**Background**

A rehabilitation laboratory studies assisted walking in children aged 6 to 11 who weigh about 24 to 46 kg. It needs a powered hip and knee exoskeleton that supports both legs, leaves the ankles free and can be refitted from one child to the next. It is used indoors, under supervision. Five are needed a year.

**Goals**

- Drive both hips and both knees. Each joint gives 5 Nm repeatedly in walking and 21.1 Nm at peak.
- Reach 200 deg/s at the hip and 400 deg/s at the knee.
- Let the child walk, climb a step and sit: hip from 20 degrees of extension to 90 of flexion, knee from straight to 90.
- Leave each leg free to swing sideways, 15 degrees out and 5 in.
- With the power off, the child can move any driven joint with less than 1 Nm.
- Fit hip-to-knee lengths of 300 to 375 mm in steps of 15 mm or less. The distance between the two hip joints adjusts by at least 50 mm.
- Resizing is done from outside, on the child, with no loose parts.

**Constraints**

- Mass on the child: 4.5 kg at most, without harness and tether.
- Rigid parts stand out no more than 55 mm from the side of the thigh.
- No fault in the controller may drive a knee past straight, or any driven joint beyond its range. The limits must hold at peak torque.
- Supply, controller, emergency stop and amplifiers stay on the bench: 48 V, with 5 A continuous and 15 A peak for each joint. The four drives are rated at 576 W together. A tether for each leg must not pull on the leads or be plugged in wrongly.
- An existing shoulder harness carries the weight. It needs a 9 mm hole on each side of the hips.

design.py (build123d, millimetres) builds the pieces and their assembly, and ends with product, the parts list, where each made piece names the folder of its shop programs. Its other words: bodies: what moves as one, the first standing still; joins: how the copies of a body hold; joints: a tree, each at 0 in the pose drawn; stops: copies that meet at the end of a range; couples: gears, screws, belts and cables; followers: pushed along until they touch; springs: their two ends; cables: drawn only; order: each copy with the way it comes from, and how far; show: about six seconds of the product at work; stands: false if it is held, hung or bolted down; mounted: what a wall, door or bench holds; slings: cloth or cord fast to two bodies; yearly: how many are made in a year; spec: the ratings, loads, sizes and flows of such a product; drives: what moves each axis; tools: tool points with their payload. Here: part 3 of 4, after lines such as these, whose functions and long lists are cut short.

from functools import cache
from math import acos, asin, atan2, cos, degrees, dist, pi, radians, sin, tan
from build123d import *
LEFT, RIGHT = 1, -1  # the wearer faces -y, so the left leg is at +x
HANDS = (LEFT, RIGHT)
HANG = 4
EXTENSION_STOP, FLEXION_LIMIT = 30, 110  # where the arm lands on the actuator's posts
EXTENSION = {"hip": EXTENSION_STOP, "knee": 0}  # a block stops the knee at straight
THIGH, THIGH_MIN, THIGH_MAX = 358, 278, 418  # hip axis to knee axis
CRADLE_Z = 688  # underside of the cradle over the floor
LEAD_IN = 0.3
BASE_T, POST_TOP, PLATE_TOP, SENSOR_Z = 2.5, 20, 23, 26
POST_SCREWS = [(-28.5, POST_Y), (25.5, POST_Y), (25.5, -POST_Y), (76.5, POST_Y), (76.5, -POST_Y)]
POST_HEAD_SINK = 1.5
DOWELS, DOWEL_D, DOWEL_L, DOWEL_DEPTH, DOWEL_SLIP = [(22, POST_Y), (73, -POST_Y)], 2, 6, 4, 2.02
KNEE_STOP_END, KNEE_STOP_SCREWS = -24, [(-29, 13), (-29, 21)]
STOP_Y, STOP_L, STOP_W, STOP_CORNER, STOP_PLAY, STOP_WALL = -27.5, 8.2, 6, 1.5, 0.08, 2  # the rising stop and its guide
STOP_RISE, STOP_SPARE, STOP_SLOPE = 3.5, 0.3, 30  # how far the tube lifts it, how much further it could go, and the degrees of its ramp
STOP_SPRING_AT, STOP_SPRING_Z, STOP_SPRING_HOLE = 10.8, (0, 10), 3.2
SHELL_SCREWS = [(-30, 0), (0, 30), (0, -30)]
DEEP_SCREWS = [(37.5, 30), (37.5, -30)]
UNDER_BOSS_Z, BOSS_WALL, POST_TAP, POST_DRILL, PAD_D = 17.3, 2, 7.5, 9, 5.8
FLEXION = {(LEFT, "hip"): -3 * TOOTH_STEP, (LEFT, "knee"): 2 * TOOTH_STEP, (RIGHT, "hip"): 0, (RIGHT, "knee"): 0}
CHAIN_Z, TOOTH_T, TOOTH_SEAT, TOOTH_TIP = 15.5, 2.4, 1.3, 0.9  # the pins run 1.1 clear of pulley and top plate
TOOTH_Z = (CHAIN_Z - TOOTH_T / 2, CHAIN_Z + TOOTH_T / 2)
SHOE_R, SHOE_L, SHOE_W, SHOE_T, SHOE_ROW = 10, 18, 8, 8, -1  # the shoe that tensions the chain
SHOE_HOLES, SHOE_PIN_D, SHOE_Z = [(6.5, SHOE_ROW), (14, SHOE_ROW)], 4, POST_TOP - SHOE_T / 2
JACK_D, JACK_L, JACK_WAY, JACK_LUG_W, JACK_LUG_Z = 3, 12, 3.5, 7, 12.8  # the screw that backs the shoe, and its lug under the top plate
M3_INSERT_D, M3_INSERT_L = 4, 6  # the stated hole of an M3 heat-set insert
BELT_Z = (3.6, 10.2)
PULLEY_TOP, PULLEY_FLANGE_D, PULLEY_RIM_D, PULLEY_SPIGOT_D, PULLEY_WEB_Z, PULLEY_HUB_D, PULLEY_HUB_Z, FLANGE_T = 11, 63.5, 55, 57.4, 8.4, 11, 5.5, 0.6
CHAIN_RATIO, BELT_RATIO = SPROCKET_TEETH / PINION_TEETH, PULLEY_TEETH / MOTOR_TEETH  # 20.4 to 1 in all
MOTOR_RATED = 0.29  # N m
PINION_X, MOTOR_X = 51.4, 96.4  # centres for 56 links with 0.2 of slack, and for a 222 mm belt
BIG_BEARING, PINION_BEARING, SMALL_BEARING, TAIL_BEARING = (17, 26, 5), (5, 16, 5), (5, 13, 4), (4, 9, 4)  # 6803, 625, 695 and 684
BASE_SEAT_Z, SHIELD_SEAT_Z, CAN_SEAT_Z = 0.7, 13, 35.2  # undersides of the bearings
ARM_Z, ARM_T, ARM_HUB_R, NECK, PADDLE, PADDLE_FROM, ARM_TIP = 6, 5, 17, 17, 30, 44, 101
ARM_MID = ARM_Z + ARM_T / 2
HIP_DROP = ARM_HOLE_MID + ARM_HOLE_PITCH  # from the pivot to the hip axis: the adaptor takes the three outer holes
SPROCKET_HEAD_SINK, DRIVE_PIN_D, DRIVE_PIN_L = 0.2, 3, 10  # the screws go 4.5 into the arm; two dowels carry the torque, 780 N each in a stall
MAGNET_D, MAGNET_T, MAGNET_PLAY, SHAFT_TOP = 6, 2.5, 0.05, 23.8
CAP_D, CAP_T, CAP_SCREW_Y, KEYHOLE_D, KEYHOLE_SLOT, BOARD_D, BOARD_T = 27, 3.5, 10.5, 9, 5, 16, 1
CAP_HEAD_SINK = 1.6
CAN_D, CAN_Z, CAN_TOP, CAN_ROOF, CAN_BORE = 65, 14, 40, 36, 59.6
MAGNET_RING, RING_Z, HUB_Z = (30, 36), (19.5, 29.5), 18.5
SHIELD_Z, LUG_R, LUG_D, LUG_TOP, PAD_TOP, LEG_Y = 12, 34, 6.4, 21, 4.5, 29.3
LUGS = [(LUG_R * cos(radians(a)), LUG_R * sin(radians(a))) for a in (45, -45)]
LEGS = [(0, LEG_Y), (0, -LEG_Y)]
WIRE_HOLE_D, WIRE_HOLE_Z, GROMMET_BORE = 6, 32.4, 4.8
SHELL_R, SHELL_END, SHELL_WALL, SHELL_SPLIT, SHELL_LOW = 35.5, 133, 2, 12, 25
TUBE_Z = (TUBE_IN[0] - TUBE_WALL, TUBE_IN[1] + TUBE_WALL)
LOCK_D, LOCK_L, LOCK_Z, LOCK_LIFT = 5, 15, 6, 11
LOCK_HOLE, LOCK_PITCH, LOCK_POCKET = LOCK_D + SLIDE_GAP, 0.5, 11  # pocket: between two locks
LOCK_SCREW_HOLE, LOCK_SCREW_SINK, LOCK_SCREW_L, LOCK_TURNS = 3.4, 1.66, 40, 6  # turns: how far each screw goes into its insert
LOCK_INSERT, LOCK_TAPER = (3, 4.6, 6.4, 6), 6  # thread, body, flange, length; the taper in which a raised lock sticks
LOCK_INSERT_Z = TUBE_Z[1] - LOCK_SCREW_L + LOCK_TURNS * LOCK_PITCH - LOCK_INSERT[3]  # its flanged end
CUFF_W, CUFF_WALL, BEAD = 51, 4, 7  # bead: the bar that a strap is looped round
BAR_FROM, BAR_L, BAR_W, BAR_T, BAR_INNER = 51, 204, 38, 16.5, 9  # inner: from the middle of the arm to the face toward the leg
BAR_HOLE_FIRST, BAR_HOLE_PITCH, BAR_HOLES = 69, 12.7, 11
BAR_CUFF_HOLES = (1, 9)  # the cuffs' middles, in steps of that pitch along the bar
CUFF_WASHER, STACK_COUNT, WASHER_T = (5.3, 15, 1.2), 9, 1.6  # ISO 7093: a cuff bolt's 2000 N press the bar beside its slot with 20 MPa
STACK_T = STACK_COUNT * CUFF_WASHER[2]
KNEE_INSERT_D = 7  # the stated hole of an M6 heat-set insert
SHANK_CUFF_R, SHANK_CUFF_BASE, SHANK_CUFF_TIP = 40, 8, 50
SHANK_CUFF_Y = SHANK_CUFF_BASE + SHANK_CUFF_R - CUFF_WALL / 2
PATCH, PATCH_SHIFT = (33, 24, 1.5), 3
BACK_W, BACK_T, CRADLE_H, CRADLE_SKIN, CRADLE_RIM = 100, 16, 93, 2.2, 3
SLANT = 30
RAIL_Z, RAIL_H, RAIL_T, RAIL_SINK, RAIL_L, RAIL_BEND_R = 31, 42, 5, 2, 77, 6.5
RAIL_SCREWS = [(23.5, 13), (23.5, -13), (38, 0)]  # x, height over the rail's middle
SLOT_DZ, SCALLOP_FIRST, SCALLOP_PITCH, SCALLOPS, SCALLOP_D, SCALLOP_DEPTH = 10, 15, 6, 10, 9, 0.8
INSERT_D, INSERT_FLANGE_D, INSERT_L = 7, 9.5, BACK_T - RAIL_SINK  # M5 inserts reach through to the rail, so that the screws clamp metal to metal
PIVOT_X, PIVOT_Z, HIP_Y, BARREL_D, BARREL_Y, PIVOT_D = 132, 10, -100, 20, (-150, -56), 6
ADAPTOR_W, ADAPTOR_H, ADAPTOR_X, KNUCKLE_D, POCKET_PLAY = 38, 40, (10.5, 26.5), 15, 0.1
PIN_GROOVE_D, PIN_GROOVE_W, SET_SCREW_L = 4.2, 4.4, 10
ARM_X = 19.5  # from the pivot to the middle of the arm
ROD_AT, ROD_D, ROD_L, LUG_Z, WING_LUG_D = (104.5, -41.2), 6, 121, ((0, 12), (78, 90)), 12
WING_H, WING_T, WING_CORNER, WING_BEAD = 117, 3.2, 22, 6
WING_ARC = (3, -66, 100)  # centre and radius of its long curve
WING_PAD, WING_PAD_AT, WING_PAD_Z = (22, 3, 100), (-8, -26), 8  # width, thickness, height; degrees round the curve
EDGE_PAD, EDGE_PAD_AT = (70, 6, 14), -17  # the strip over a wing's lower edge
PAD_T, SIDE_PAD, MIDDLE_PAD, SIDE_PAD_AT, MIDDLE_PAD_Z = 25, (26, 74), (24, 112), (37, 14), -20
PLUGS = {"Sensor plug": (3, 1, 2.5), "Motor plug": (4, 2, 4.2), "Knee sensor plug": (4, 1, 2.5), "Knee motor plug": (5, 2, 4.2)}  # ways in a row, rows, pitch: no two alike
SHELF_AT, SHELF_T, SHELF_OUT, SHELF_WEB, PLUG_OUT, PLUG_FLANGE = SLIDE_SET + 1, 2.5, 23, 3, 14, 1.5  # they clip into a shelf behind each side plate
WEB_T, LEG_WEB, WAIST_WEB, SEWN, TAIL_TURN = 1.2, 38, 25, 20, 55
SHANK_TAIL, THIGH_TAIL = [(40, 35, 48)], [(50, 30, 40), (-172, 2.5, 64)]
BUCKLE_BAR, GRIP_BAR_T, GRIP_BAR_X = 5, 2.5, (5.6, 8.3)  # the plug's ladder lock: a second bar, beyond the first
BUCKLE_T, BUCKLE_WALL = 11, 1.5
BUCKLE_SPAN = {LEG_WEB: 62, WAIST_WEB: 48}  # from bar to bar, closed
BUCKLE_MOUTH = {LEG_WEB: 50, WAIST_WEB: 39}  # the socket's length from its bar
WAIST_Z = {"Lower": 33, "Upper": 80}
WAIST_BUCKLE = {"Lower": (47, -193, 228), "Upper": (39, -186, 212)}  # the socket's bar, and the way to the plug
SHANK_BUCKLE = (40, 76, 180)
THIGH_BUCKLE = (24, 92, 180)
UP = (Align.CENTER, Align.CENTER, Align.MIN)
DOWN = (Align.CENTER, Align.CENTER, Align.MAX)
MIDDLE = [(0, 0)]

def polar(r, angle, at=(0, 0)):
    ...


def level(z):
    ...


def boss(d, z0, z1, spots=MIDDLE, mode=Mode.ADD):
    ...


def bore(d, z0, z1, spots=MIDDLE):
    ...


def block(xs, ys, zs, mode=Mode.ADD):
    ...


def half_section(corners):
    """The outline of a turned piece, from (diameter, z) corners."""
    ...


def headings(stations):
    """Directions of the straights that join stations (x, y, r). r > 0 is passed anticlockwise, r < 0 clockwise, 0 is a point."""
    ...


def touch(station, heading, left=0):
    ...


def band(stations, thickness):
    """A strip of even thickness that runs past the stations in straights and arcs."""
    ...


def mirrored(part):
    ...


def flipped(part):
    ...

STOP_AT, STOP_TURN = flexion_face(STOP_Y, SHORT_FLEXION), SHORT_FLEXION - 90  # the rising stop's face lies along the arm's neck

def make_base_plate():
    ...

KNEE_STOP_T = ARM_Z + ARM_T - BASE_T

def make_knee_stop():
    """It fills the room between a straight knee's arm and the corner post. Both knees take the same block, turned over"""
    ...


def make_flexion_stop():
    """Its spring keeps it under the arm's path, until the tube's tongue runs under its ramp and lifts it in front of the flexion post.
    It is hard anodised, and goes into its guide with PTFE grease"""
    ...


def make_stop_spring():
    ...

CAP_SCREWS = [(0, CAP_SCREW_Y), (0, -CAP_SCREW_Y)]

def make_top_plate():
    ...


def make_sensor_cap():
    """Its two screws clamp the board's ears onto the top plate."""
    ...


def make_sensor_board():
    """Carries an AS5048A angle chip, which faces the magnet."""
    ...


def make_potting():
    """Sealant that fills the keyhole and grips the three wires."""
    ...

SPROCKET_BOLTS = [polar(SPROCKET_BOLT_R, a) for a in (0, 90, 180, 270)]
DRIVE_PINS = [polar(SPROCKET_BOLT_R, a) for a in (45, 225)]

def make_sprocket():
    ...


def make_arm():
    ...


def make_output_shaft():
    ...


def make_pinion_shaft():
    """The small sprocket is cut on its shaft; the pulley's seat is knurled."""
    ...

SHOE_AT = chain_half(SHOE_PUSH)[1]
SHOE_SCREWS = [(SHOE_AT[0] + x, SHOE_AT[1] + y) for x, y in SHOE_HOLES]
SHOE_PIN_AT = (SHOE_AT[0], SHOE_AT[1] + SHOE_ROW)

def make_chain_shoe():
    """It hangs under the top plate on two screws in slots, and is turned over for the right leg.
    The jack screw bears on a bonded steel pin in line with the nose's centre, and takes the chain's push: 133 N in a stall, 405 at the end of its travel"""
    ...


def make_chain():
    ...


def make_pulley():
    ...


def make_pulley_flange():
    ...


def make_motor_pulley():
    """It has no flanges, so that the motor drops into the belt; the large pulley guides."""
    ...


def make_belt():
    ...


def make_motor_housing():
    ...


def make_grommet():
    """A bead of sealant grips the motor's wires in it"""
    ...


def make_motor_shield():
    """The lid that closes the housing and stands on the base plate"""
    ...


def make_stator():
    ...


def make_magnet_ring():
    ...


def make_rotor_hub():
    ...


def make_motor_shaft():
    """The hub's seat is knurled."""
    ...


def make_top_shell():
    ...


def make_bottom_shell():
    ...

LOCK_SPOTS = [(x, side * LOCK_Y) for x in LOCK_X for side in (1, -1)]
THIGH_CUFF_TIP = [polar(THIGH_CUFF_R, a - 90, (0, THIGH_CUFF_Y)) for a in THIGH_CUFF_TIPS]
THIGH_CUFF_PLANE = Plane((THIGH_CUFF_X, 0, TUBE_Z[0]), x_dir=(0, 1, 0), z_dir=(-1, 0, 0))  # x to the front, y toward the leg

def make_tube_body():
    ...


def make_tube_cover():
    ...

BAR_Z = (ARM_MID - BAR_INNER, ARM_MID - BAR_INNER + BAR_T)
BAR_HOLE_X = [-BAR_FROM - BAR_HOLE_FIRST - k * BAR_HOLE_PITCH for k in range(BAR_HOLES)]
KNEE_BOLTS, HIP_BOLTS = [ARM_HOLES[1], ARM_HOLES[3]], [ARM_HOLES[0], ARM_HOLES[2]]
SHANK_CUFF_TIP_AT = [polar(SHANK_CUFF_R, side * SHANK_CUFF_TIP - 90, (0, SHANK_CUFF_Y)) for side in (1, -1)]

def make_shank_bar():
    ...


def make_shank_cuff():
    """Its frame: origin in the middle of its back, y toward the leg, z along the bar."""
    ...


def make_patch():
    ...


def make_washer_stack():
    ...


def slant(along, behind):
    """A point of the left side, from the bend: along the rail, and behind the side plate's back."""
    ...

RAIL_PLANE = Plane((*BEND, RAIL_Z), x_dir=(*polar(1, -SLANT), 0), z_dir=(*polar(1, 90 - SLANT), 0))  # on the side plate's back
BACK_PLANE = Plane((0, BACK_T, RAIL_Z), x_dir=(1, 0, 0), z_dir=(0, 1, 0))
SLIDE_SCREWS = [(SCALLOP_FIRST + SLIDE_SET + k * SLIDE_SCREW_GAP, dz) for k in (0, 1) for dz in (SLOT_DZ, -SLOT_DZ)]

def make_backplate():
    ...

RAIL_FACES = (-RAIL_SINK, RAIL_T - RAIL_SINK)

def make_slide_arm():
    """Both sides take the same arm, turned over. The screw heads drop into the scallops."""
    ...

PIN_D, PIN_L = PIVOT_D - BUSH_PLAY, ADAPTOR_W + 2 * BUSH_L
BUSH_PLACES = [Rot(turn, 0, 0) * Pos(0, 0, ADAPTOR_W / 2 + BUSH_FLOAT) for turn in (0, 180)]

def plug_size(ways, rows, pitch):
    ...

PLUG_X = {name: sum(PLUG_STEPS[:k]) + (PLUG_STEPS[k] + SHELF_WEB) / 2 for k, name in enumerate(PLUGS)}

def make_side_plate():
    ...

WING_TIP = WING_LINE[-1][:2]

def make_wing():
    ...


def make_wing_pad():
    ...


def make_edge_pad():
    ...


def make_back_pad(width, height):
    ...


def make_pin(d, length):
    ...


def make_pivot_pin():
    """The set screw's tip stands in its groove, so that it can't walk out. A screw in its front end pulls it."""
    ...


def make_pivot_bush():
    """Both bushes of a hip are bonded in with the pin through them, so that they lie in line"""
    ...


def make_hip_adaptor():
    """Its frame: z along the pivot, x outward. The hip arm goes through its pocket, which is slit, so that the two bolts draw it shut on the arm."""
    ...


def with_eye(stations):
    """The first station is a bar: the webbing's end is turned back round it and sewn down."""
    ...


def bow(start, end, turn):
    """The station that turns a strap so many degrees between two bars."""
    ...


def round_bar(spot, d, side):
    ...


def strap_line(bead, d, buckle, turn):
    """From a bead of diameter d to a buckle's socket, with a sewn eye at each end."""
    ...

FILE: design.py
def pull_line(bead, d, buckle, web, bend, tail, turn=0):
    """From a bead round a bend into the plug's ladder lock: under both bars, back over the first, and out under the second, where the pull pinches the tail."""
    side, way = 1 if bend > 0 else -1, buckle[2]
    bar = polar(BUCKLE_SPAN[web], way, buckle[:2])
    entry = polar(abs(bend) + (BUCKLE_BAR + WEB_T) / 2, way - side * 90, polar(GRIP_BAR_X[1] + 2, way, bar))
    over = (*entry, -side * (abs(bend) + (BUCKLE_BAR - GRIP_BAR_T) / 2))
    bows = [bow(bead, polar(abs(bend) + 3, way, entry), turn)] if turn else []
    return with_eye([round_bar(bead, d, -side), *bows, (*entry, bend), round_bar(bar, BUCKLE_BAR, -side), round_bar(polar(GRIP_BAR_X[0], way, bar), GRIP_BAR_T, side),
                     over, (*polar(tail, way - side * TAIL_TURN, touch(over, way - side * TAIL_TURN)), 0)])


def with_tail(line, runs):
    """The free tail goes on, back along the loop."""
    way = headings(line)[-1]
    for turn, r, straight in runs:
        side = 1 if turn > 0 else -1
        bend, way = (*polar(r, way + side * 90, line[-1][:2]), side * r), way + turn
        line = [*line[:-1], bend, (*polar(straight, way, touch(bend, way)), 0)]
    return line


def with_spare(line):
    """Beyond the stitches at the wing, the spare length is folded back, and forward again."""
    way, side = headings(line)[0] + 180, 1 if line[2][2] > 0 else -1
    out = way + side * 90
    first = polar(2, out, line[0][:2])
    second = polar(34, way + 180, polar(11, out, first))
    return [(*polar(28, way, polar(1, out, second)), 0), (*second, side * 2.4), (*first, -side * 2), *line[1:]]


STRAPS = {  # webbing, line
    "Shank strap": (LEG_WEB, strap_line(SHANK_CUFF_TIP_AT[0], BEAD, SHANK_BUCKLE, 56)),
    "Shank pull strap": (LEG_WEB, with_tail(pull_line(SHANK_CUFF_TIP_AT[1], BEAD, SHANK_BUCKLE, LEG_WEB, -12, 35), SHANK_TAIL)),
    "Thigh strap": (LEG_WEB, strap_line(THIGH_CUFF_TIP[0], BEAD, THIGH_BUCKLE, 80)),
    "Thigh pull strap": (LEG_WEB, with_tail(pull_line(THIGH_CUFF_TIP[1], BEAD, THIGH_BUCKLE, LEG_WEB, -18, 25), THIGH_TAIL)),
    **{f"{row} waist strap": (WAIST_WEB, with_spare(strap_line(WING_TIP, WING_BEAD, buckle, -20))) for row, buckle in WAIST_BUCKLE.items()},
    **{f"{row} waist pull strap": (WAIST_WEB, with_spare(pull_line((-WING_TIP[0], WING_TIP[1]), WING_BEAD, buckle, WAIST_WEB, 3, 28, 20))) for row, buckle in WAIST_BUCKLE.items()},
}


@cache
def make_strap(name):
    width, line = STRAPS[name]
    with BuildPart() as strap:
        extrude(band(line, WEB_T), width / 2, both=True)
    return strap.part


@cache
def make_buckle_socket(web):
    """Side-release buckle. Its frame: origin on the socket's bar, x to the plug, z across the webbing."""
    mouth, half = BUCKLE_MOUTH[web], web / 2 + 5
    with BuildPart() as socket:
        with BuildSketch(Plane.XZ) as face:  # the barbs catch in its waist
            waist = half - 0.13 * web - 3
            edge = [(-4, half - 1), (0.2 * mouth, half), (0.32 * mouth, waist), (0.66 * mouth, waist), (0.7 * mouth, half + 0.5), (mouth, half + 1)]
            Polygon(*[(x, -z) for x, z in edge], *edge[::-1], align=None)
            fillet([v for v in face.vertices() if v.X < 0.68 * mouth], 4)
            fillet([v for v in face.vertices() if abs(v.X - 0.7 * mouth) < 0.01], 2)
        extrude(amount=BUCKLE_T / 2, both=True)
        fillet([e for e in socket.edges() if abs(e.center().Y) > BUCKLE_T / 2 - 0.01 and e.center().X < mouth - 0.1], 1.4)
        for side in (1, -1):  # a moulded line across each face
            block((0.8 * mouth, 0.8 * mouth + 0.8), (side * (BUCKLE_T / 2 - 0.3), side * BUCKLE_T), (3 - half, half - 3), Mode.SUBTRACT)
            with Locations(*[Location((0.66 * mouth, side * BUCKLE_T / 2, z), (90, 0, 0)) for z in (waist - 4, 4 - waist)]):  # and two round marks at its waist
                Cylinder(1.5, 0.6, mode=Mode.SUBTRACT)
        block((9, mouth), (BUCKLE_WALL - BUCKLE_T / 2, BUCKLE_T / 2 - BUCKLE_WALL), (-half + BUCKLE_WALL + 0.5, half - BUCKLE_WALL - 0.5), Mode.SUBTRACT)
        block((-5, 6), (-BUCKLE_T, BUCKLE_T), (-web / 2 - 0.5, web / 2 + 0.5), Mode.SUBTRACT)
        boss(BUCKLE_BAR, -web / 2 - 1, web / 2 + 1)
    return socket.part


@cache
def make_buckle_plug(web):
    span, mouth, half = BUCKLE_SPAN[web], BUCKLE_MOUTH[web], web / 2 + 5
    catch, inner, end = 0.68 * mouth, half - BUCKLE_WALL - 0.7, span + GRIP_BAR_X[1] + 2
    with BuildPart() as plug:
        with BuildSketch(Plane.XZ) as face:
            Polygon((mouth, -half - 1), (end, -half + 1), (end, half - 1), (mouth, half + 1), align=None)
            fillet(face.vertices().group_by(Axis.X)[-1], 3)
        extrude(amount=BUCKLE_T / 2, both=True)
        fillet([e for e in plug.edges() if abs(e.center().Y) > BUCKLE_T / 2 - 0.01 and e.center().X > mouth + 0.1], 1.4)
        block((span - 6, end), (-BUCKLE_T, BUCKLE_T), (-web / 2 - 0.5, web / 2 + 0.5), Mode.SUBTRACT)
        boss(BUCKLE_BAR, -web / 2 - 1, web / 2 + 1, [(span, 0)])
        with BuildSketch():
            with Locations((span + sum(GRIP_BAR_X) / 2, 0)):
                SlotCenterToCenter(GRIP_BAR_X[1] - GRIP_BAR_X[0], GRIP_BAR_T)
        extrude(amount=web / 2 + 1, both=True)
        with BuildSketch(Plane.XZ):
            tongue = [(mouth, 0.24 * web), (mouth - 5, 0.14 * web), (16.5, 0.14 * web), (15, 0.1 * web)]  # the guide tongue, flared at its root
            Polygon(*tongue, *[(x, -z) for x, z in tongue[::-1]], align=None)
            for side in (1, -1):  # sprung prongs with their barbs
                with Locations((mouth, side * (inner - 1.8))):
                    Rectangle(mouth - catch + 4, 2, align=(Align.MAX, Align.CENTER))
                with Locations((catch - 0.5, side * (inner - 1.8))):
                    SlotOverall(0.34 * mouth, 7, align=(Align.MAX, Align.CENTER))
        extrude(amount=BUCKLE_T / 2 - BUCKLE_WALL - 0.3, both=True)
    return plug.part

# ================================================================ standard parts
SCREW_HEADS = {("ISO4762", 2): (3.8, 2, 1.5), ("ISO4762", 5): (8.5, 5, 4), ("ISO7380", 2.5): (4.7, 1.4, 1.5), ("ISO7380", 3): (5.7, 1.65, 2), ("ISO7380", 6): (10.5, 3.3, 4),
               ("ISO10642", 2): (4.48, 1.24, 1.3), ("ISO10642", 2.5): (5.6, 1.55, 1.5), ("ISO10642", 3): (6.72, 1.86, 2), ("ISO4017", 5): (8, 3.5, 0), ("ISO4026", 3): (3, 0, 1.5), ("ISO4026", 4): (4, 0, 2)}  # across, high, key


@cache
def make_screw(standard, d, length):
    across, high, key = SCREW_HEADS[standard, d]
    with BuildPart() as screw:
        revolve(half_section([(0, -length), (0.8 * d, -length), (d, 0.1 * d - length), (d, 0), (0, 0)]))
        if standard == "ISO4762":
            revolve(half_section([(0, 0), (across, 0), (across, 0.9 * high), (across - 0.16 * high, high), (0, high)]))
        elif standard == "ISO7380":
            boss(across, 0, high)
            fillet(screw.edges().group_by(Axis.Z)[-1], 0.8 * high)
        elif standard == "ISO10642":
            revolve(half_section([(0, -high), (d, -high), (across, 0), (0, 0)]))
        elif standard == "ISO4017":
            with BuildSketch():
                RegularPolygon(across / 2, 6, major_radius=False)
            extrude(amount=high)
        if key:
            with BuildSketch(level(0 if standard == "ISO10642" else high)):
                RegularPolygon(key / 2, 6, major_radius=False)
            extrude(amount=-0.6 * key, mode=Mode.SUBTRACT)
    return screw.part


@cache
def make_ring(inside, outside, z0, z1):
    with BuildPart() as ring:
        boss(outside, z0, z1)
        if inside:
            bore(inside, z0, z1)
    return ring.part


def make_bearing_ring(size, outer):
    inside, outside, width = size
    split = inside + 0.32 * (outside - inside)
    return make_ring(split + 0.3, outside, 0, width) if outer else make_ring(inside, split, 0, width)


@cache
def make_flanged_insert(thread, across, flange, length):
    """Melted into nylon, but bonded into resin, which doesn't melt; its screw draws the flange home."""
    with BuildPart() as insert:
        boss(across, -length, 0)
        boss(flange, -1, 0)
        bore(thread, -length, 0)
    return insert.part


@cache
def make_plug(ways, rows, pitch):
    """A keyed, latching plug with a flange and two ears that clip into a panel; the wires enter at z = 0."""
    wide, thick = plug_size(ways, rows, pitch)
    with BuildPart() as plug:
        Box(wide, thick, 8, align=UP)
        Box(wide + 2, thick + 2, PLUG_FLANGE, align=UP)
        with BuildSketch(Plane.XZ):
            catch = PLUG_FLANGE + SHELF_T + 0.1
            Polygon((-wide / 2 - 0.6, catch), (wide / 2 + 0.6, catch), (wide / 2, 8), (-wide / 2, 8), align=None)
        extrude(amount=1.5, both=True)
        block((-wide / 2 + 0.8, wide / 2 - 0.8), (-thick / 2 + 0.8, thick / 2 - 0.8), (8, 15))
        block((-1.5, 1.5), (thick / 2, thick / 2 + 1.2), (4, 14))
        with Locations((0, 0, 15)):
            with GridLocations(pitch, pitch, ways, rows):
                Box(1.4, 1.4, 5, align=DOWN, mode=Mode.SUBTRACT)
    return plug.part


# ================================================================ where everything stands
CRADLE = Pos(0, 0, CRADLE_Z)
OVER = Rot(180, 0, 0)
NAMES = {LEFT: "left", RIGHT: "right"}
DRIVES = [(hand, joint) for hand in HANDS for joint in ("hip", "knee")]
PIVOT, ARM, FRAME, TUBE = {}, {}, {}, {}
for hand in HANDS:
    PIVOT[hand] = Plane((hand * PIVOT_X, HIP_Y, CRADLE_Z + PIVOT_Z), x_dir=(hand, 0, 0), z_dir=(0, -hand, 0)).location * Rot(0, 0, -HANG)
    ARM[hand, "hip"] = PIVOT[hand] * Plane((ARM_X - ARM_MID, -HIP_DROP, 0), x_dir=(0, -1, 0), z_dir=(1, 0, 0)).location
    FRAME[hand, "hip"] = ARM[hand, "hip"] * Rot(0, 0, -hand * FLEXION[hand, "hip"])
    FRAME[hand, "knee"] = FRAME[hand, "hip"] * Location((THIGH, 0, 0), (0, 0, 180))
    ARM[hand, "knee"] = FRAME[hand, "knee"] * Rot(0, 0, hand * FLEXION[hand, "knee"])
    TUBE[hand] = FRAME[hand, "knee"] * Pos(THIGH / 2, 0, 0)
MOTOR = {d: FRAME[d] * Pos(MOTOR_X, 0, 0) for d in DRIVES}
PINION = {d: FRAME[d] * Pos(PINION_X, 0, 0) for d in DRIVES}
CAP = {d: FRAME[d] * Location((0, 0, SENSOR_Z), (0, 0, 180 * (d[1] == "hip"))) for d in DRIVES}
STOP = {d: FRAME[d] * Location((STOP_AT[0], d[0] * STOP_AT[1], 0), (0, 0, d[0] * STOP_TURN)) for d in DRIVES}
FORWARD = {LEFT: PIVOT[LEFT], RIGHT: PIVOT[RIGHT] * OVER}  # z along the pivot, to the front
SIDE = {LEFT: CRADLE, RIGHT: CRADLE * Pos(0, 0, 2 * RAIL_Z) * Rot(0, 180, 0)}  # the rails and their screws are turned over
SHANK_CUFF = {hand: [ARM[hand, "knee"] * Plane((BAR_HOLE_X[k], 0, BAR_Z[0] - STACK_T), x_dir=(0, hand, 0), z_dir=(-hand, 0, 0)).location for k in BAR_CUFF_HOLES] for hand in HANDS}
SHANK_CUFFS = SHANK_CUFF[LEFT] + SHANK_CUFF[RIGHT]
THIGH_CUFF = {hand: TUBE[hand] * Plane(THIGH_CUFF_PLANE.origin, x_dir=(0, hand, 0), z_dir=(-hand, 0, 0)).location for hand in HANDS}
WAIST = {row: CRADLE * Pos(0, 0, z) for row, z in WAIST_Z.items()}
LEG_BUCKLES = [place * Location((*spot[:2], 0), (0, 0, spot[2])) for places, spot in ((SHANK_CUFFS, SHANK_BUCKLE), (THIGH_CUFF.values(), THIGH_BUCKLE)) for place in places]
WAIST_BUCKLES = [WAIST[row] * Location((x, y, 0), (0, 0, way)) for row, (x, y, way) in WAIST_BUCKLE.items()]
LOCKS = {d: [TUBE[d[0]] * Pos(x if d[1] == "hip" else -x, y, 0) for x, y in LOCK_SPOTS] for d in DRIVES}
ALL_LOCK_PLACES = [place for d in DRIVES for place in LOCKS[d]]
CUFF_BOLTS = [cuff * Location((0, 0, way * BAR_HOLE_PITCH), (90, 0, 0)) for cuff in SHANK_CUFFS for way in (1, -1)]  # z points away from the leg
BACK_SCREW_PLACES = [SIDE[hand] * BACK_PLANE.location * Pos(x, dz, 0) for hand in HANDS for x, dz in RAIL_SCREWS]
SLIDE_SCREW_PLACES = [SIDE[hand] * RAIL_PLANE.location * Pos(x, dz, 0) for hand in HANDS for x, dz in SLIDE_SCREWS]
PAD_PLANE = CRADLE * Plane.XZ.location


def fitted(frames, spots, z, turn=Location()):
    """The same places on all four actuators, mirrored on the right leg."""
    return [frames[d] * Pos(x, d[0] * y, z) * turn for d in DRIVES for x, y in spots]


def handed(d, x, y, z):
    """A place on an actuator for a flat piece that is turned over on the right leg."""
    return FRAME[d] * Location((x, d[0] * y, z), (180 * (d[0] == RIGHT), 0, 0))


def shelf_place(hand, along, behind, z):
    x, y = slant(SHELF_AT + along, behind)
    return CRADLE * Location((hand * x, y, z), (0, 0, -hand * SLANT))


def plug_place(hand, name):
    return shelf_place(hand, PLUG_X[name], PLUG_OUT, -PLUG_FLANGE)


def small_bearings():
    return [frames[d] * Pos(0, 0, z) for d in DRIVES for frames, z in ((PINION, BASE_SEAT_Z), (MOTOR, SHIELD_SEAT_Z))]


def big_bearings():
    return [FRAME[d] * Pos(0, 0, z) for d in DRIVES for z in (BASE_SEAT_Z, UNDER_BOSS_Z)]


@cache
def make_right(make):
    return flipped(make()) if make in (make_side_plate, make_wing) else mirrored(make())


if __name__ == "__main__":
    assembly = Compound(children=[
        CRADLE * make_backplate(),  # Backplate-1
        *[SIDE[hand] * Pos(0, 0, RAIL_Z) * make_slide_arm() for hand in HANDS],  # Slide arm
        CRADLE * make_side_plate(),  # Left side plate-1
        CRADLE * make_right(make_side_plate),  # Right side plate-1
        *[place * Pos(0, 0, -BACK_T) * OVER * make_flanged_insert(5, INSERT_D, INSERT_FLANGE_D, INSERT_L) for place in BACK_SCREW_PLACES + SLIDE_SCREW_PLACES],  # Cradle insert
        *[place * Pos(0, 0, RAIL_FACES[1]) * make_screw("ISO4762", 5, 16) for place in BACK_SCREW_PLACES],  # Back screw
        *[place * Pos(0, 0, RAIL_FACES[1] - SCALLOP_DEPTH) * make_screw("ISO4762", 5, 16) for place in SLIDE_SCREW_PLACES],  # Slide screw
        CRADLE * make_wing(),  # Left wing-1
        CRADLE * make_right(make_wing),  # Right wing-1
        *[CRADLE * Pos(hand * ROD_AT[0], ROD_AT[1], 3) * make_pin(ROD_D, ROD_L) for hand in HANDS],  # Wing rod
        *[CRADLE * Location((hand * WING_ARC[0], WING_ARC[1], WING_PAD_Z), (0, 0, 90 + hand * (a - 90))) * make_wing_pad() for hand in HANDS for a in WING_PAD_AT],  # Wing pad
        *[CRADLE * Location((hand * WING_ARC[0], WING_ARC[1], WING_PAD_Z - EDGE_PAD[2]), (0, 0, 90 + hand * (EDGE_PAD_AT - 90))) * make_edge_pad() for hand in HANDS],  # Edge pad
        *[PAD_PLANE * Pos(hand * SIDE_PAD_AT[0], SIDE_PAD_AT[1], 0) * make_back_pad(*SIDE_PAD) for hand in HANDS],  # Side pad
        PAD_PLANE * Pos(0, MIDDLE_PAD_Z, 0) * make_back_pad(*MIDDLE_PAD),  # Middle pad-1
        WAIST["Lower"] * make_strap("Lower waist strap"),  # Lower waist strap-1
        WAIST["Upper"] * make_strap("Upper waist strap"),  # Upper waist strap-1
        WAIST["Lower"] * make_strap("Lower waist pull strap"),  # Lower waist pull strap-1
        WAIST["Upper"] * make_strap("Upper waist pull strap"),  # Upper waist pull strap-1
        *[place * make_buckle_socket(WAIST_WEB) for place in WAIST_BUCKLES],  # Waist buckle socket
        *[place * make_buckle_plug(WAIST_WEB) for place in WAIST_BUCKLES],  # Waist buckle plug
        *[PIVOT[hand] * make_hip_adaptor() for hand in HANDS],  # Hip adaptor
        *[FORWARD[hand] * place * make_pivot_bush() for hand in HANDS for place in BUSH_PLACES],  # Pivot bush
        *[FORWARD[hand] * Pos(0, 0, -PIN_L / 2) * make_pivot_pin() for hand in HANDS],  # Pivot pin
        *[PIVOT[hand] * Location((-PIN_GROOVE_D / 2 - SET_SCREW_L, 0, 0), (0, -90, 0)) * make_screw("ISO4026", 4, SET_SCREW_L) for hand in HANDS],  # Pivot set screw
        *[ARM[hand, "hip"] * Pos(x, y, ARM_MID + ADAPTOR_X[1] - ARM_X) * make_screw("ISO7380", 6, 16) for hand in HANDS for x, y in HIP_BOLTS],  # Hip bolt

        *[FRAME[d] * make_base_plate() for d in DRIVES[:2]],  # Left base plate
        *[FRAME[d] * make_right(make_base_plate) for d in DRIVES[2:]],  # Right base plate
        *[FRAME[d] * make_top_plate() for d in DRIVES[:2]],  # Left top plate
        *[FRAME[d] * make_right(make_top_plate) for d in DRIVES[2:]],  # Right top plate
        *[place * make_pin(DOWEL_D, DOWEL_L) for place in fitted(FRAME, DOWELS, POST_TOP - DOWEL_DEPTH)],  # Dowel
        *[place * make_screw("ISO4762", 2, 8) for place in fitted(FRAME, POST_SCREWS, PLATE_TOP - POST_HEAD_SINK)],  # Post screw
        *[handed((hand, "knee"), 0, 0, BASE_T + KNEE_STOP_T / 2) * make_knee_stop() for hand in HANDS],  # Knee stop
        *[FRAME[hand, "knee"] * Pos(x, hand * y, 0) * OVER * make_screw("ISO10642", 2.5, 10) for hand in HANDS for x, y in KNEE_STOP_SCREWS],  # Knee stop screw
        *[STOP[d] * make_flexion_stop() for d in DRIVES],  # Flexion stop
        *[STOP[d] * Pos(STOP_SPRING_AT, 0, STOP_SPRING_Z[0]) * make_stop_spring() for d in DRIVES],  # Stop spring
        *[place * make_bearing_ring(BIG_BEARING, True) for place in big_bearings()],  # Output bearing outer
        *[place * make_bearing_ring(BIG_BEARING, False) for place in big_bearings()],  # Output bearing inner
        *[place * make_bearing_ring(SMALL_BEARING, True) for place in small_bearings()],  # Small bearing outer
        *[place * make_bearing_ring(SMALL_BEARING, False) for place in small_bearings()],  # Small bearing inner
        *[place * make_bearing_ring(PINION_BEARING, True) for place in fitted(PINION, MIDDLE, POST_TOP)],  # Pinion bearing outer
        *[place * make_bearing_ring(PINION_BEARING, False) for place in fitted(PINION, MIDDLE, POST_TOP)],  # Pinion bearing inner
        *[place * make_bearing_ring(TAIL_BEARING, True) for place in fitted(MOTOR, MIDDLE, CAN_SEAT_Z)],  # Tail bearing outer
        *[place * make_bearing_ring(TAIL_BEARING, False) for place in fitted(MOTOR, MIDDLE, CAN_SEAT_Z)],  # Tail bearing inner
        *[ARM[d] * make_output_shaft() for d in DRIVES],  # Output shaft
        *[ARM[d] * make_arm() for d in DRIVES],  # Output arm
        *[ARM[d] * make_sprocket() for d in DRIVES],  # Sprocket
        *[place * make_screw("ISO10642", 3, 10) for place in fitted(ARM, SPROCKET_BOLTS, TOOTH_Z[1] - SPROCKET_HEAD_SINK)],  # Sprocket screw
        *[ARM[d] * Pos(x, y, ARM_Z + LEAD_IN) * make_pin(DRIVE_PIN_D, DRIVE_PIN_L) for d in DRIVES for x, y in DRIVE_PINS],  # Drive pin
        *[place * make_ring(0, MAGNET_D, 0, MAGNET_T) for place in fitted(ARM, MIDDLE, SHAFT_TOP - MAGNET_T)],  # Sensor magnet
        *[handed(d, 0, 0, CHAIN_Z) * Pos(0, 0, -CHAIN_Z) * make_chain() for d in DRIVES],  # Chain
        *[handed(d, *SHOE_AT, SHOE_Z) * make_chain_shoe() for d in DRIVES],  # Chain shoe
        *[place * make_ring(3, M3_INSERT_D, -M3_INSERT_L, 0) for place in fitted(FRAME, SHOE_SCREWS, POST_TOP)],  # Shoe insert
        *[place * make_screw("ISO7380", 3, 8) for place in fitted(FRAME, SHOE_SCREWS, PLATE_TOP)],  # Shoe screw
        *[place * make_pin(SHOE_PIN_D, SHOE_T) for place in fitted(FRAME, [SHOE_PIN_AT], POST_TOP - SHOE_T)],  # Shoe pin
        *[handed(d, *SHOE_PIN_AT, SHOE_Z) * Location((0, SHOE_PIN_D / 2 + JACK_L, 0), (-90, 0, 0)) * make_screw("ISO4026", JACK_D, JACK_L) for d in DRIVES],  # Jack screw
        *[PINION[d] * make_pinion_shaft() for d in DRIVES],  # Pinion shaft
        *[PINION[d] * make_pulley() for d in DRIVES],  # Large pulley
        *[place * make_pulley_flange() for place in fitted(PINION, MIDDLE, BELT_Z[0] - FLANGE_T)],  # Pulley flange
        *[FRAME[d] * make_belt() for d in DRIVES],  # Belt
        *[MOTOR[d] * make_motor_pulley() for d in DRIVES],  # Motor pulley
        *[MOTOR[d] * make_motor_shaft() for d in DRIVES],  # Motor shaft
        *[MOTOR[d] * make_rotor_hub() for d in DRIVES],  # Rotor hub
        *[MOTOR[d] * make_magnet_ring() for d in DRIVES],  # Motor rotor
        *[MOTOR[d] * make_stator() for d in DRIVES],  # Motor stator
        *[MOTOR[d] * make_motor_housing() for d in DRIVES],  # Motor housing
        *[MOTOR[d] * Location((CAN_D / 2, 0, WIRE_HOLE_Z), (0, 90, 0)) * make_grommet() for d in DRIVES],  # Wire grommet
        *[MOTOR[d] * make_motor_shield() for d in DRIVES],  # Motor shield
        *[place * make_screw("ISO4762", 2, 20) for place in fitted(MOTOR, LUGS, LUG_TOP)],  # Motor screw
        *[place * make_screw("ISO7380", 2.5, 6) for place in fitted(MOTOR, LEGS, 0, OVER)],  # Tension screw
        *[CAP[d] * Pos(0, 0, BOARD_T) * OVER * make_sensor_board() for d in DRIVES],  # Sensor board
        *[CAP[d] * make_sensor_cap() for d in DRIVES],  # Sensor cap
        *[place * make_screw("ISO4762", 2, 5) for place in fitted(CAP, CAP_SCREWS, CAP_T - CAP_HEAD_SINK)],  # Cap screw
        *[CAP[hand, "hip"] * make_potting() for hand in HANDS],  # Hip potting
        *[CAP[hand, "knee"] * make_potting() for hand in HANDS],  # Knee potting
        *[FRAME[d] * make_top_shell() for d in DRIVES[:2]],  # Left top shell
        *[FRAME[d] * make_right(make_top_shell) for d in DRIVES[2:]],  # Right top shell
        *[FRAME[d] * make_bottom_shell() for d in DRIVES[:2]],  # Left bottom shell
        *[FRAME[d] * make_right(make_bottom_shell) for d in DRIVES[2:]],  # Right bottom shell
        *[place * make_screw("ISO10642", 2, 5) for place in fitted(FRAME, SHELL_SCREWS, SHELL_LOW)],  # Top shell screw
        *[place * make_screw("ISO4762", 2, 5) for place in fitted(FRAME, DEEP_SCREWS, SHELL_LOW)],  # Deep shell screw
        *[place * make_screw("ISO10642", 2, 5) for place in fitted(FRAME, SHELL_SCREWS + DEEP_SCREWS, -SHELL_WALL, OVER)],  # Bottom shell screw
        *[plug_place(hand, "Sensor plug") * make_plug(*PLUGS["Sensor plug"]) for hand in HANDS],  # Sensor plug
        *[plug_place(hand, "Motor plug") * make_plug(*PLUGS["Motor plug"]) for hand in HANDS],  # Motor plug
        *[plug_place(hand, "Knee sensor plug") * make_plug(*PLUGS["Knee sensor plug"]) for hand in HANDS],  # Knee sensor plug
        *[plug_place(hand, "Knee motor plug") * make_plug(*PLUGS["Knee motor plug"]) for hand in HANDS],  # Knee motor plug

        TUBE[LEFT] * make_tube_body(),  # Left tube body-1
        TUBE[RIGHT] * make_right(make_tube_body),  # Right tube body-1
        *[TUBE[hand] * make_tube_cover() for hand in HANDS],  # Tube cover
        *[place * Pos(0, 0, TUBE_Z[1]) * make_screw("ISO10642", 3, LOCK_SCREW_L) for place in ALL_LOCK_PLACES],  # Lock screw
        *[place * Pos(0, 0, LOCK_Z) * make_ring(3, LOCK_D, 0, LOCK_L) for place in ALL_LOCK_PLACES],  # Lock
        *[place * Pos(0, 0, LOCK_INSERT_Z) * OVER * make_flanged_insert(*LOCK_INSERT) for place in ALL_LOCK_PLACES],  # Lock insert
        *[THIGH_CUFF[hand] * make_strap("Thigh strap") for hand in HANDS],  # Thigh strap
        *[THIGH_CUFF[hand] * make_strap("Thigh pull strap") for hand in HANDS],  # Thigh pull strap

        *[ARM[hand, "knee"] * make_shank_bar() for hand in HANDS],  # Shank bar
        *[ARM[hand, "knee"] * Pos(x, y, BAR_Z[0]) * OVER * make_ring(6, KNEE_INSERT_D, -6, 0) for hand in HANDS for x, y in KNEE_BOLTS],  # Shank insert
        *[ARM[hand, "knee"] * Pos(x, y, BAR_Z[1]) * make_ring(6.4, 12, 0, WASHER_T) for hand in HANDS for x, y in KNEE_BOLTS],  # Knee washer
        *[ARM[hand, "knee"] * Pos(x, y, BAR_Z[1] + WASHER_T) * make_screw("ISO7380", 6, 18) for hand in HANDS for x, y in KNEE_BOLTS],  # Knee bolt
        *[place * make_shank_cuff() for place in SHANK_CUFFS],  # Shank cuff
        *[place * Pos(0, 0, -SHANK_CUFF_BASE) * OVER * make_flanged_insert(5, INSERT_D, INSERT_FLANGE_D, SHANK_CUFF_BASE) for place in CUFF_BOLTS],  # Cuff insert
        *[place * make_washer_stack() for place in CUFF_BOLTS],  # Washer stack
        *[place * Pos(0, 0, STACK_T + BAR_T) * make_ring(*CUFF_WASHER[:2], 0, CUFF_WASHER[2]) for place in CUFF_BOLTS],  # Cuff washer
        *[place * Pos(0, 0, STACK_T + BAR_T + CUFF_WASHER[2]) * make_screw("ISO4017", 5, 35) for place in CUFF_BOLTS],  # Cuff bolt
        *[place * Location((0, SHANK_CUFF_Y, -PATCH[0] / 2 - hand * PATCH_SHIFT), (0, 0, -90)) * make_patch() for hand in HANDS for place in SHANK_CUFF[hand]],  # Cuff patch
        *[place * make_strap("Shank strap") for place in SHANK_CUFFS],  # Shank strap
        *[place * make_strap("Shank pull strap") for place in SHANK_CUFFS],  # Shank pull strap
        *[place * make_buckle_socket(LEG_WEB) for place in LEG_BUCKLES],  # Leg buckle socket
        *[place * make_buckle_plug(LEG_WEB) for place in LEG_BUCKLES],  # Leg buckle plug
    ])


# ================================================================ pieces
IVORY, METAL, BLACK = "#ecebdf plastic", "aluminium", "blackened steel"
ALLOY = "aluminium 7075-T6"


def made(name, material, finish):
    return {name: {"folder": name.lower().replace(" ", "_"), "material": material, "finish": finish}}


def both_hands(name, material, finish):
    return made("Left " + name, material, finish) | made("Right " + name, material, finish)


def tapped(d, pitch, z0, z1):
    return [{"male": False, "d": d, "pitch": pitch, "from": [0, 0, z0], "to": [0, 0, z1]}]


MOTOR_NAME = "frameless brushless motor 60 x 8, 48 V 144 W 2.98 A, with Hall sensors"
PIECES = {
    **made("Backplate", "resin", IVORY), **both_hands("side plate", "resin", IVORY), **both_hands("wing", "resin", IVORY),
    **made("Slide arm", ALLOY, METAL), **made("Hip adaptor", ALLOY, METAL), **made("Wing rod", ALLOY, METAL), **made("Pivot pin", "alloy steel 42CrMo4", "steel"),
    **made("Wing pad", "foam", "#262626 foam"), **made("Edge pad", "foam", "#1c1c1c foam"), **made("Side pad", "foam", "#1c1c1c foam"), **made("Middle pad", "foam", "#1c1c1c foam"),
    **both_hands("base plate", ALLOY, METAL), **both_hands("top plate", ALLOY, METAL), **made("Output arm", ALLOY, METAL), **made("Sprocket", ALLOY, METAL),
    **made("Knee stop", ALLOY, METAL), **made("Flexion stop", ALLOY, METAL), **made("Stop spring", "stainless steel 304", "stainless steel"), **made("Chain shoe", "PA12", IVORY),
    **made("Output shaft", ALLOY, METAL), **made("Pinion shaft", "case-hardening steel 16MnCr5", "steel"), **made("Motor shaft", "stainless steel 303", "stainless steel"),
    **made("Large pulley", ALLOY, METAL), **made("Pulley flange", "aluminium 5052-H32", METAL), **made("Rotor hub", ALLOY, METAL),
    **made("Motor housing", ALLOY, METAL), **made("Motor shield", ALLOY, METAL), **made("Sensor cap", ALLOY, METAL), **made("Sensor board", "FR4", "green plastic"),
    **made("Shank cuff", "resin", IVORY),
    **both_hands("top shell", "PA12", IVORY), **both_hands("bottom shell", "PA12", IVORY),
    # longer than the resin printer's vat, so sintered in white nylon
    **both_hands("tube body", "PA12", IVORY), **made("Tube cover", "PA12", IVORY), **made("Shank bar", "PA12", IVORY),
    **made("Cuff patch", "fabric", "#38383a fabric"),
    **{name: piece for strap in STRAPS for name, piece in made(strap, "fabric", "black fabric").items()},
    "Motor stator": {"bought": MOTOR_NAME, "material": "copper", "finish": "copper", "grams": 105},
    "Motor rotor": {"bought": MOTOR_NAME, "material": "steel", "finish": BLACK, "grams": 24},
    "Motor pulley": {"bought": "3GT pulley, 16 teeth, no flanges, 5 mm D bore", "material": "aluminium", "finish": METAL, "grams": 2.7},
    "Belt": {"bought": "3GT timing belt 222 x 6", "material": "rubber", "finish": "black rubber", "grams": 3.3},
    "Chain": {"bought": "bush chain, 4 mm pitch, 56 links, endless", "material": "steel", "finish": BLACK, "grams": 16},
    "Output bearing outer": {"bought": "BEARING 6803"}, "Output bearing inner": {"bought": "BEARING 6803"},
    "Pinion bearing outer": {"bought": "BEARING 625"}, "Pinion bearing inner": {"bought": "BEARING 625"},
    "Small bearing outer": {"bought": "BEARING 695"}, "Small bearing inner": {"bought": "BEARING 695"},
    "Tail bearing outer": {"bought": "BEARING 684"}, "Tail bearing inner": {"bought": "BEARING 684"},
    "Sensor magnet": {"bought": "MAGNET 6x2.5"},  # magnetised across its diameter
    "Hip potting": {"bought": "silicone sealant, red", "material": "silicone", "finish": "#e0302a rubber", "grams": 0.3},
    "Knee potting": {"bought": "silicone sealant, black", "material": "silicone", "finish": "black rubber", "grams": 0.3},
    "Wire grommet": {"bought": "grommet for a 6 mm hole, 4.8 bore", "material": "silicone", "finish": "black rubber", "grams": 0.1},
    **{name: {"bought": f"panel-mount crimp plug, {PLUGS[name][0] * PLUGS[name][1]} ways at {PLUGS[name][2]} mm, {amps} A", "material": "PA6", "finish": "black plastic", "grams": grams}
       for name, amps, grams in (("Sensor plug", 3, 1), ("Motor plug", 13, 3.5), ("Knee sensor plug", 3, 1.2), ("Knee motor plug", 13, 4))},
    "Lock": {"bought": "round spacer M3 x 15, 5 across", "material": "aluminium", "finish": METAL, "grams": 0.6, "threads": tapped(3, LOCK_PITCH, 0, LOCK_L)},
    "Shoe insert": {"bought": "INSERT M3x6"},
    "Cradle insert": {"bought": "flanged brass insert M5 x 14, 7 across", "material": "brass", "finish": "brass", "grams": 2.5, "threads": tapped(5, 0.8, 0, -INSERT_L)},
    "Lock insert": {"bought": "flanged stainless heat-set insert M3 x 6, 4.6 across", "material": "stainless steel", "finish": "stainless steel", "grams": 0.6,
                    "threads": tapped(3, LOCK_PITCH, 0, -LOCK_INSERT[3])},
    "Cuff insert": {"bought": "flanged brass insert M5 x 8, 7 across, blackened", "material": "brass", "finish": BLACK, "grams": 1.6, "threads": tapped(5, 0.8, 0, -SHANK_CUFF_BASE)},
    "Shank insert": {"bought": "INSERT M6x6"},
    "Washer stack": {"bought": "stack of 9 aluminium washers 5.3 x 15 x 1.2", "material": "aluminium", "finish": METAL, "grams": 4.5},
    "Cuff washer": {"bought": "aluminium washer 5.3 x 15 x 1.2", "material": "aluminium", "finish": METAL, "grams": 0.5},
    "Pivot bush": {"bought": "flanged sintered bronze bush 6 x 8 x 16, oiled", "material": "bronze", "finish": "bronze", "grams": 2.8},
    "Dowel": {"bought": "ISO2338 2x6"}, "Drive pin": {"bought": "ISO2338 3x10"}, "Shoe pin": {"bought": "ISO2338 4x8"},
    **{f"{use} buckle {half}": {"bought": f"side-release buckle clip with ladder lock, for {web} mm webbing", "material": "acetal (POM)", "finish": "black plastic", "grams": grams}
       for use, web, grams in (("Waist", WAIST_WEB, 5), ("Leg", LEG_WEB, 9)) for half in ("socket", "plug")},
    # Screws in the actuators and the pivots' set screws go in with threadlocker; jack screws, and hip, knee and cuff bolts have a nylon patch.
    # Hip bolts are tightened to 8 N m, M5 screws in bonded inserts to 2, lock and shoe screws to 0.4.
    **{name: {"bought": size, "finish": BLACK} for name, size in {
        "Post screw": "ISO4762 M2x8", "Motor screw": "ISO4762 M2x20", "Cap screw": "ISO4762 M2x5", "Deep shell screw": "ISO4762 M2x5", "Top shell screw": "ISO10642 M2x5",
        "Bottom shell screw": "ISO10642 M2x5", "Tension screw": "ISO7380 M2.5x6", "Sprocket screw": "ISO10642 M3x10", "Lock screw": "ISO10642 M3x40", "Pivot set screw": "ISO4026 M4x10",
        "Knee stop screw": "ISO10642 M2.5x10", "Shoe screw": "ISO7380 M3x8", "Jack screw": "ISO4026 M3x12"}.items()},
    **{name: {"bought": size} for name, size in {
        "Back screw": "ISO4762 M5x16", "Slide screw": "ISO4762 M5x16", "Hip bolt": "ISO7380 M6x16", "Knee bolt": "ISO7380 M6x18", "Knee washer": "ISO7089 M6", "Cuff bolt": "ISO4017 M5x35"}.items()},
}


# ================================================================ bodies, joins and joints
def of(name, index, each=1):
    """The copies of a piece that belong to one actuator, leg or cuff."""
    return [f"{name}-{index * each + k + 1}" for k in range(each)]


def point(place, x=0, y=0, z=0):
    return [round(v, 3) for v in (place * Pos(x, y, z)).position]


def way(place, x=0, y=0, z=1):
    return [round(v, 6) for v in ((place * Pos(x, y, z)).position - place.position).normalized()]


def put(copies, place, travel=30, x=0, y=0, z=1):
    return {"put": copies, "from": way(place, x, y, z), "travel": travel}


def group(name, first, *steps):
    return {"group": name, "steps": [{"put": first}, *steps]}


def pairs(firsts, seconds, how):
    return [[a, b, how] for a, b in zip(firsts * len(seconds) if len(firsts) == 1 else firsts, seconds)]


def buckled(buckle, straps):
    return [list(join) for join in zip(buckle, straps, ("sew", "clamp"))]


# Straps, chains and belts are limp; each is listed with the body that carries it
# "sew" is a sewn loop round a bar; at a buckle's plug the ladder lock clamps the pull strap.
BODIES = {"cradle": ["Backplate-1"]}

JOINS, JOINTS, COUPLES, STOPS, FOLLOWERS, SPRINGS, MOTORS, ORDER, LEG_JOINTS = [], [], [], [], [], [], [], [], {}
LOCK_SCREW_OUT = 360 * LOCK_LIFT / LOCK_PITCH  # beyond its last turn in the insert, the screw is simply pulled

for i, d in enumerate(DRIVES):
    hand, joint = d
    side, name, frame = NAMES[hand], f"{NAMES[hand]} {joint}", FRAME[d]
    base, top, top_shell, bottom_shell = ([f"{side.title()} {piece}-{i % 2 + 1}"] for piece in ("base plate", "top plate", "top shell", "bottom shell"))
    one = lambda piece: of(piece, i)
    big = [[f"Output bearing {ring}-{2 * i + k}" for ring in ("outer", "inner")] for k in (1, 2)]
    small = [[f"Small bearing {ring}-{2 * i + k}" for ring in ("outer", "inner")] for k in (1, 2)]
    small = [small[0], one("Pinion bearing outer") + one("Pinion bearing inner"), small[1], one("Tail bearing outer") + one("Tail bearing inner")]
    knee_stop, knee_stop_screws = (of("Knee stop", i // 2), of("Knee stop screw", i // 2, 2)) if joint == "knee" else ([], [])
    potting = of(f"{joint.title()} potting", i // 2)
    output = f"{side} adaptor" if joint == "hip" else f"{side} shank"
    BODIES[output] = [*one("Output shaft"), *one("Output arm"), *one("Sprocket"), *of("Sprocket screw", i, 4), *of("Drive pin", i, 2), *one("Sensor magnet"), big[0][1], big[1][1]]
    BODIES[f"{name} frame"] = [
        *base, *top, *top_shell, *bottom_shell, *potting, *knee_stop, *knee_stop_screws, *(pair[0] for pair in big + small),
        *one("Chain shoe"), *of("Shoe insert", i, 2), *of("Shoe screw", i, 2), *one("Shoe pin"), *one("Jack screw"), *one("Stop spring"),
        *(copy for piece in ("Chain", "Belt", "Motor stator", "Motor housing", "Wire grommet", "Motor shield", "Sensor board", "Sensor cap") for copy in one(piece)),
        *(copy for piece, each in (("Dowel", 2), ("Post screw", 5), ("Motor screw", 2), ("Tension screw", 2), ("Cap screw", 2), ("Top shell screw", 3), ("Deep shell screw", 2), ("Bottom shell screw", 5)) for copy in of(piece, i, each))]
    BODIES[f"{name} pinion"] = [*one("Pinion shaft"), *one("Large pulley"), *one("Pulley flange"), small[0][1], small[1][1]]
    BODIES[f"{name} rotor"] = [*one("Motor shaft"), *one("Rotor hub"), *one("Motor rotor"), *one("Motor pulley"), small[2][1], small[3][1]]
    # The shield takes a weak retaining compound, so that the motor can be opened. The grommet is only pushed in
    JOINS += [
        *pairs(base, of("Dowel", i, 2), "press"), *pairs(one("Chain shoe"), of("Shoe insert", i, 2), "press"), *pairs(one("Motor housing"), one("Wire grommet"), "press"),
        *pairs(one("Output arm"), of("Drive pin", i, 2), "press"), *pairs(one("Sprocket"), of("Drive pin", i, 2), "press"),
        *pairs(one("Output shaft"), [big[0][1], big[1][1], *one("Output arm")], "press"), *pairs(one("Pinion shaft"), [small[0][1], small[1][1], *one("Large pulley")], "press"),
        *pairs(one("Motor shaft"), [small[2][1], small[3][1], *one("Rotor hub")], "press"),
        *pairs(one("Motor housing"), one("Motor stator") + one("Motor shield"), "glue"), *pairs(potting, one("Sensor cap") + one("Sensor board"), "glue"), *pairs(one("Chain shoe"), one("Shoe pin"), "glue"),
        *pairs(one("Rotor hub") + one("Motor shaft") + one("Large pulley") + one("Output shaft"), one("Motor rotor") + one("Motor pulley") + one("Pulley flange") + one("Sensor magnet"), "glue")]

    # Flexion is positive. Metal stops end both ways; the controller's limits lie just inside them.
    swing = {"name": name, "type": "hinge", "at": point(frame, z=ARM_MID), "range": [-EXTENSION[joint] - FLEXION[d], FLEXION_LIMIT - FLEXION[d]]}
    axis = way(frame, z=-hand if joint == "hip" else hand)
    LEG_JOINTS[d] = [
        swing | ({"on": output, "moves": f"{name} frame"} if joint == "hip" else {"on": f"{name} frame", "moves": output}) | {"axis": axis},
        {"name": f"{name} pinion", "type": "hinge", "on": f"{name} frame", "moves": f"{name} pinion", "at": point(PINION[d], z=CHAIN_Z), "axis": way(frame, z=hand)},
        {"name": f"{name} rotor", "type": "hinge", "on": f"{name} frame", "moves": f"{name} rotor", "at": point(MOTOR[d], z=sum(RING_Z) / 2), "axis": way(frame, z=hand)}]
    COUPLES += [{"follows": f"{name} pinion", "drive": name, "between": one("Pinion shaft") + one("Sprocket"), "belt": one("Chain")[0]},
                {"follows": f"{name} rotor", "drive": f"{name} pinion", "between": one("Motor pulley") + one("Large pulley"), "belt": one("Belt")[0]}]
    STOPS += [{"joint": name, "at": end, "between": one("Output arm") + stop} for end, stop in zip(swing["range"], (knee_stop or base, base))]
    MOTORS.append({"joint": name, "by": one("Motor stator") + one("Motor rotor"), "rated": round(MOTOR_RATED * BELT_RATIO * CHAIN_RATIO, 1), "peak": 21.1, "speed": 1176, "brake": False})

    above, below = (lambda copies, travel=30: put(copies, frame, travel)), (lambda copies, travel=30: put(copies, frame, travel, z=-1))
    # "wound": the endless belt and chain are looped over their wheels while both shafts are still loose, and go into the base plate with them.
    ORDER += [
        group(f"{name} rotor", one("Motor shaft"), above(one("Rotor hub")), above(one("Motor rotor")), above(small[3]), below(small[2])),
        group(f"{name} motor", one("Motor housing"), below(one("Motor stator")), put(one("Wire grommet"), frame, 12, 1, 0, 0),
              below([f"@{name} rotor"], 45), below(one("Motor shield")), below(one("Motor pulley"))),
        group(f"{name} pinion", one("Pinion shaft"), below(one("Large pulley")), below(one("Pulley flange")), below(small[0]), above(small[1])),
        group(f"{name} output", one("Output shaft"), below(one("Sprocket")), below(one("Output arm")), above(of("Drive pin", i, 2)), above(of("Sprocket screw", i, 4)),
              below(big[0]), above(big[1]), above(one("Sensor magnet"))),
        group(f"{name} train", [f"@{name} pinion"], {"put": one("Belt"), "in_place": "wound"}, put([f"@{name} output"], frame, 30, -1, 0, 0), {"put": one("Chain"), "in_place": "wound"}),
        group(f"{name} shoe", one("Chain shoe"), above(of("Shoe insert", i, 2)), above(one("Shoe pin"))),
        group(f"{name} top plate", top, below([f"@{name} shoe"]), above(of("Shoe screw", i, 2)), put(one("Jack screw"), frame, 20, 0, hand, 0)),
        group(f"{name} actuator", base, above(of("Dowel", i, 2)), *([above(knee_stop), below(knee_stop_screws)] if knee_stop else []), above([f"@{name} train"]),
              above([f"@{name} motor"]), above(of("Motor screw", i, 2), 45), below(of("Tension screw", i, 2)), above([f"@{name} top plate"]), above(of("Post screw", i, 5)),
              above(one("Sensor board")), above(one("Sensor cap")), above(of("Cap screw", i, 2)), {"put": potting, "in_place": "poured"},
              below(one("Stop spring")), below(one("Flexion stop")), below(bottom_shell), below(of("Bottom shell screw", i, 5)),
              above(top_shell, 40), above(of("Top shell screw", i, 3) + of("Deep shell screw", i, 2)))]

    # Tight is locked: each screw's lock stands in the rack, and its tip runs into an insert in the tube body and draws the cover onto the rack.
    # Six turns free it from the insert; a pull on its head then lifts the lock clear of the rack. It is all done from the outside, and the lock keeps its screw captive.
    released = {f"{name} lock screw {k + 1}": LOCK_SCREW_OUT for k in range(4)}
    for k, (screw, place) in enumerate(zip(released, LOCKS[d]), 4 * i):
        BODIES[screw] = of("Lock screw", k) + of("Lock", k)
        JOINS.append([*BODIES[screw], "glue"])
        LEG_JOINTS[d].append({"name": screw, "type": "screw", "on": f"{side} thigh", "moves": screw, "at": point(place, z=LOCK_Z), "axis": way(place),
                              "pitch": LOCK_PITCH, "range": [0, LOCK_SCREW_OUT], "comes_out": True})
    # At the two shortest settings the tube's mouth stands in the last ten degrees of flexion. On its way there the tube itself lifts the rising stop,
    # which then ends the swing 5 degrees short of the mouth. At each power-up the controller feels slowly for both stops, and sets its limits inside them.
    stop, tube = f"{name} flexion stop", [f"{side.title()} tube body-1"]
    BODIES[stop] = one("Flexion stop")
    LEG_JOINTS[d].append({"name": stop, "type": "slide", "on": f"{name} frame", "moves": stop, "at": point(STOP[d], STOP_L / 2, 0, BASE_T), "axis": way(frame), "range": [0, STOP_RISE + STOP_SPARE]})
    STOPS += [{"joint": stop, "at": end, "between": one("Flexion stop") + piece} for end, piece in ((0, bottom_shell), (STOP_RISE + STOP_SPARE, base))]
    FOLLOWERS.append({"joint": stop, "between": one("Flexion stop") + tube, "toward": -1})
    SPRINGS.append({"copy": one("Stop spring")[0], "from": [stop, point(STOP[d], STOP_SPRING_AT, 0, STOP_SPRING_Z[0])], "to": [f"{name} frame", point(STOP[d], STOP_SPRING_AT, 0, STOP_SPRING_Z[1])]})
    ends = {"on": f"{name} frame", "moves": f"{side} thigh"} if joint == "hip" else {"on": f"{side} thigh", "moves": f"{name} frame"}
    cover, travel = of("Tube cover", i // 2), [(THIGH_MIN - THIGH) / 2, (THIGH_MAX - THIGH) / 2]
    LEG_JOINTS[d].append({"name": f"{name} slide", "type": "slide", **ends, "at": point(frame, MOTOR_X, 0, SHELL_SPLIT), "axis": way(TUBE[hand], -1, 0, 0),
                          "range": travel, "after": released, "holds_by": cover + bottom_shell})
    STOPS += [{"joint": f"{name} slide", "at": end, "between": bottom_shell + stop} for end, stop in zip(travel, (tube, cover))]

ORDER += [{"put": ["Backplate-1"]}, put(of("Cradle insert", 0, 6), CRADLE, y=-1, z=0), put(of("Slide arm", 0, 2), CRADLE, 60, y=1, z=0), put(of("Back screw", 0, 6), CRADLE, y=1, z=0),
          put(["Side pad-1", "Side pad-2", "Middle pad-1"], CRADLE, y=-1, z=0)]
JOINS += pairs(["Backplate-1"], of("Cradle insert", 0, 6) + ["Side pad-1", "Side pad-2", "Middle pad-1"], "glue")
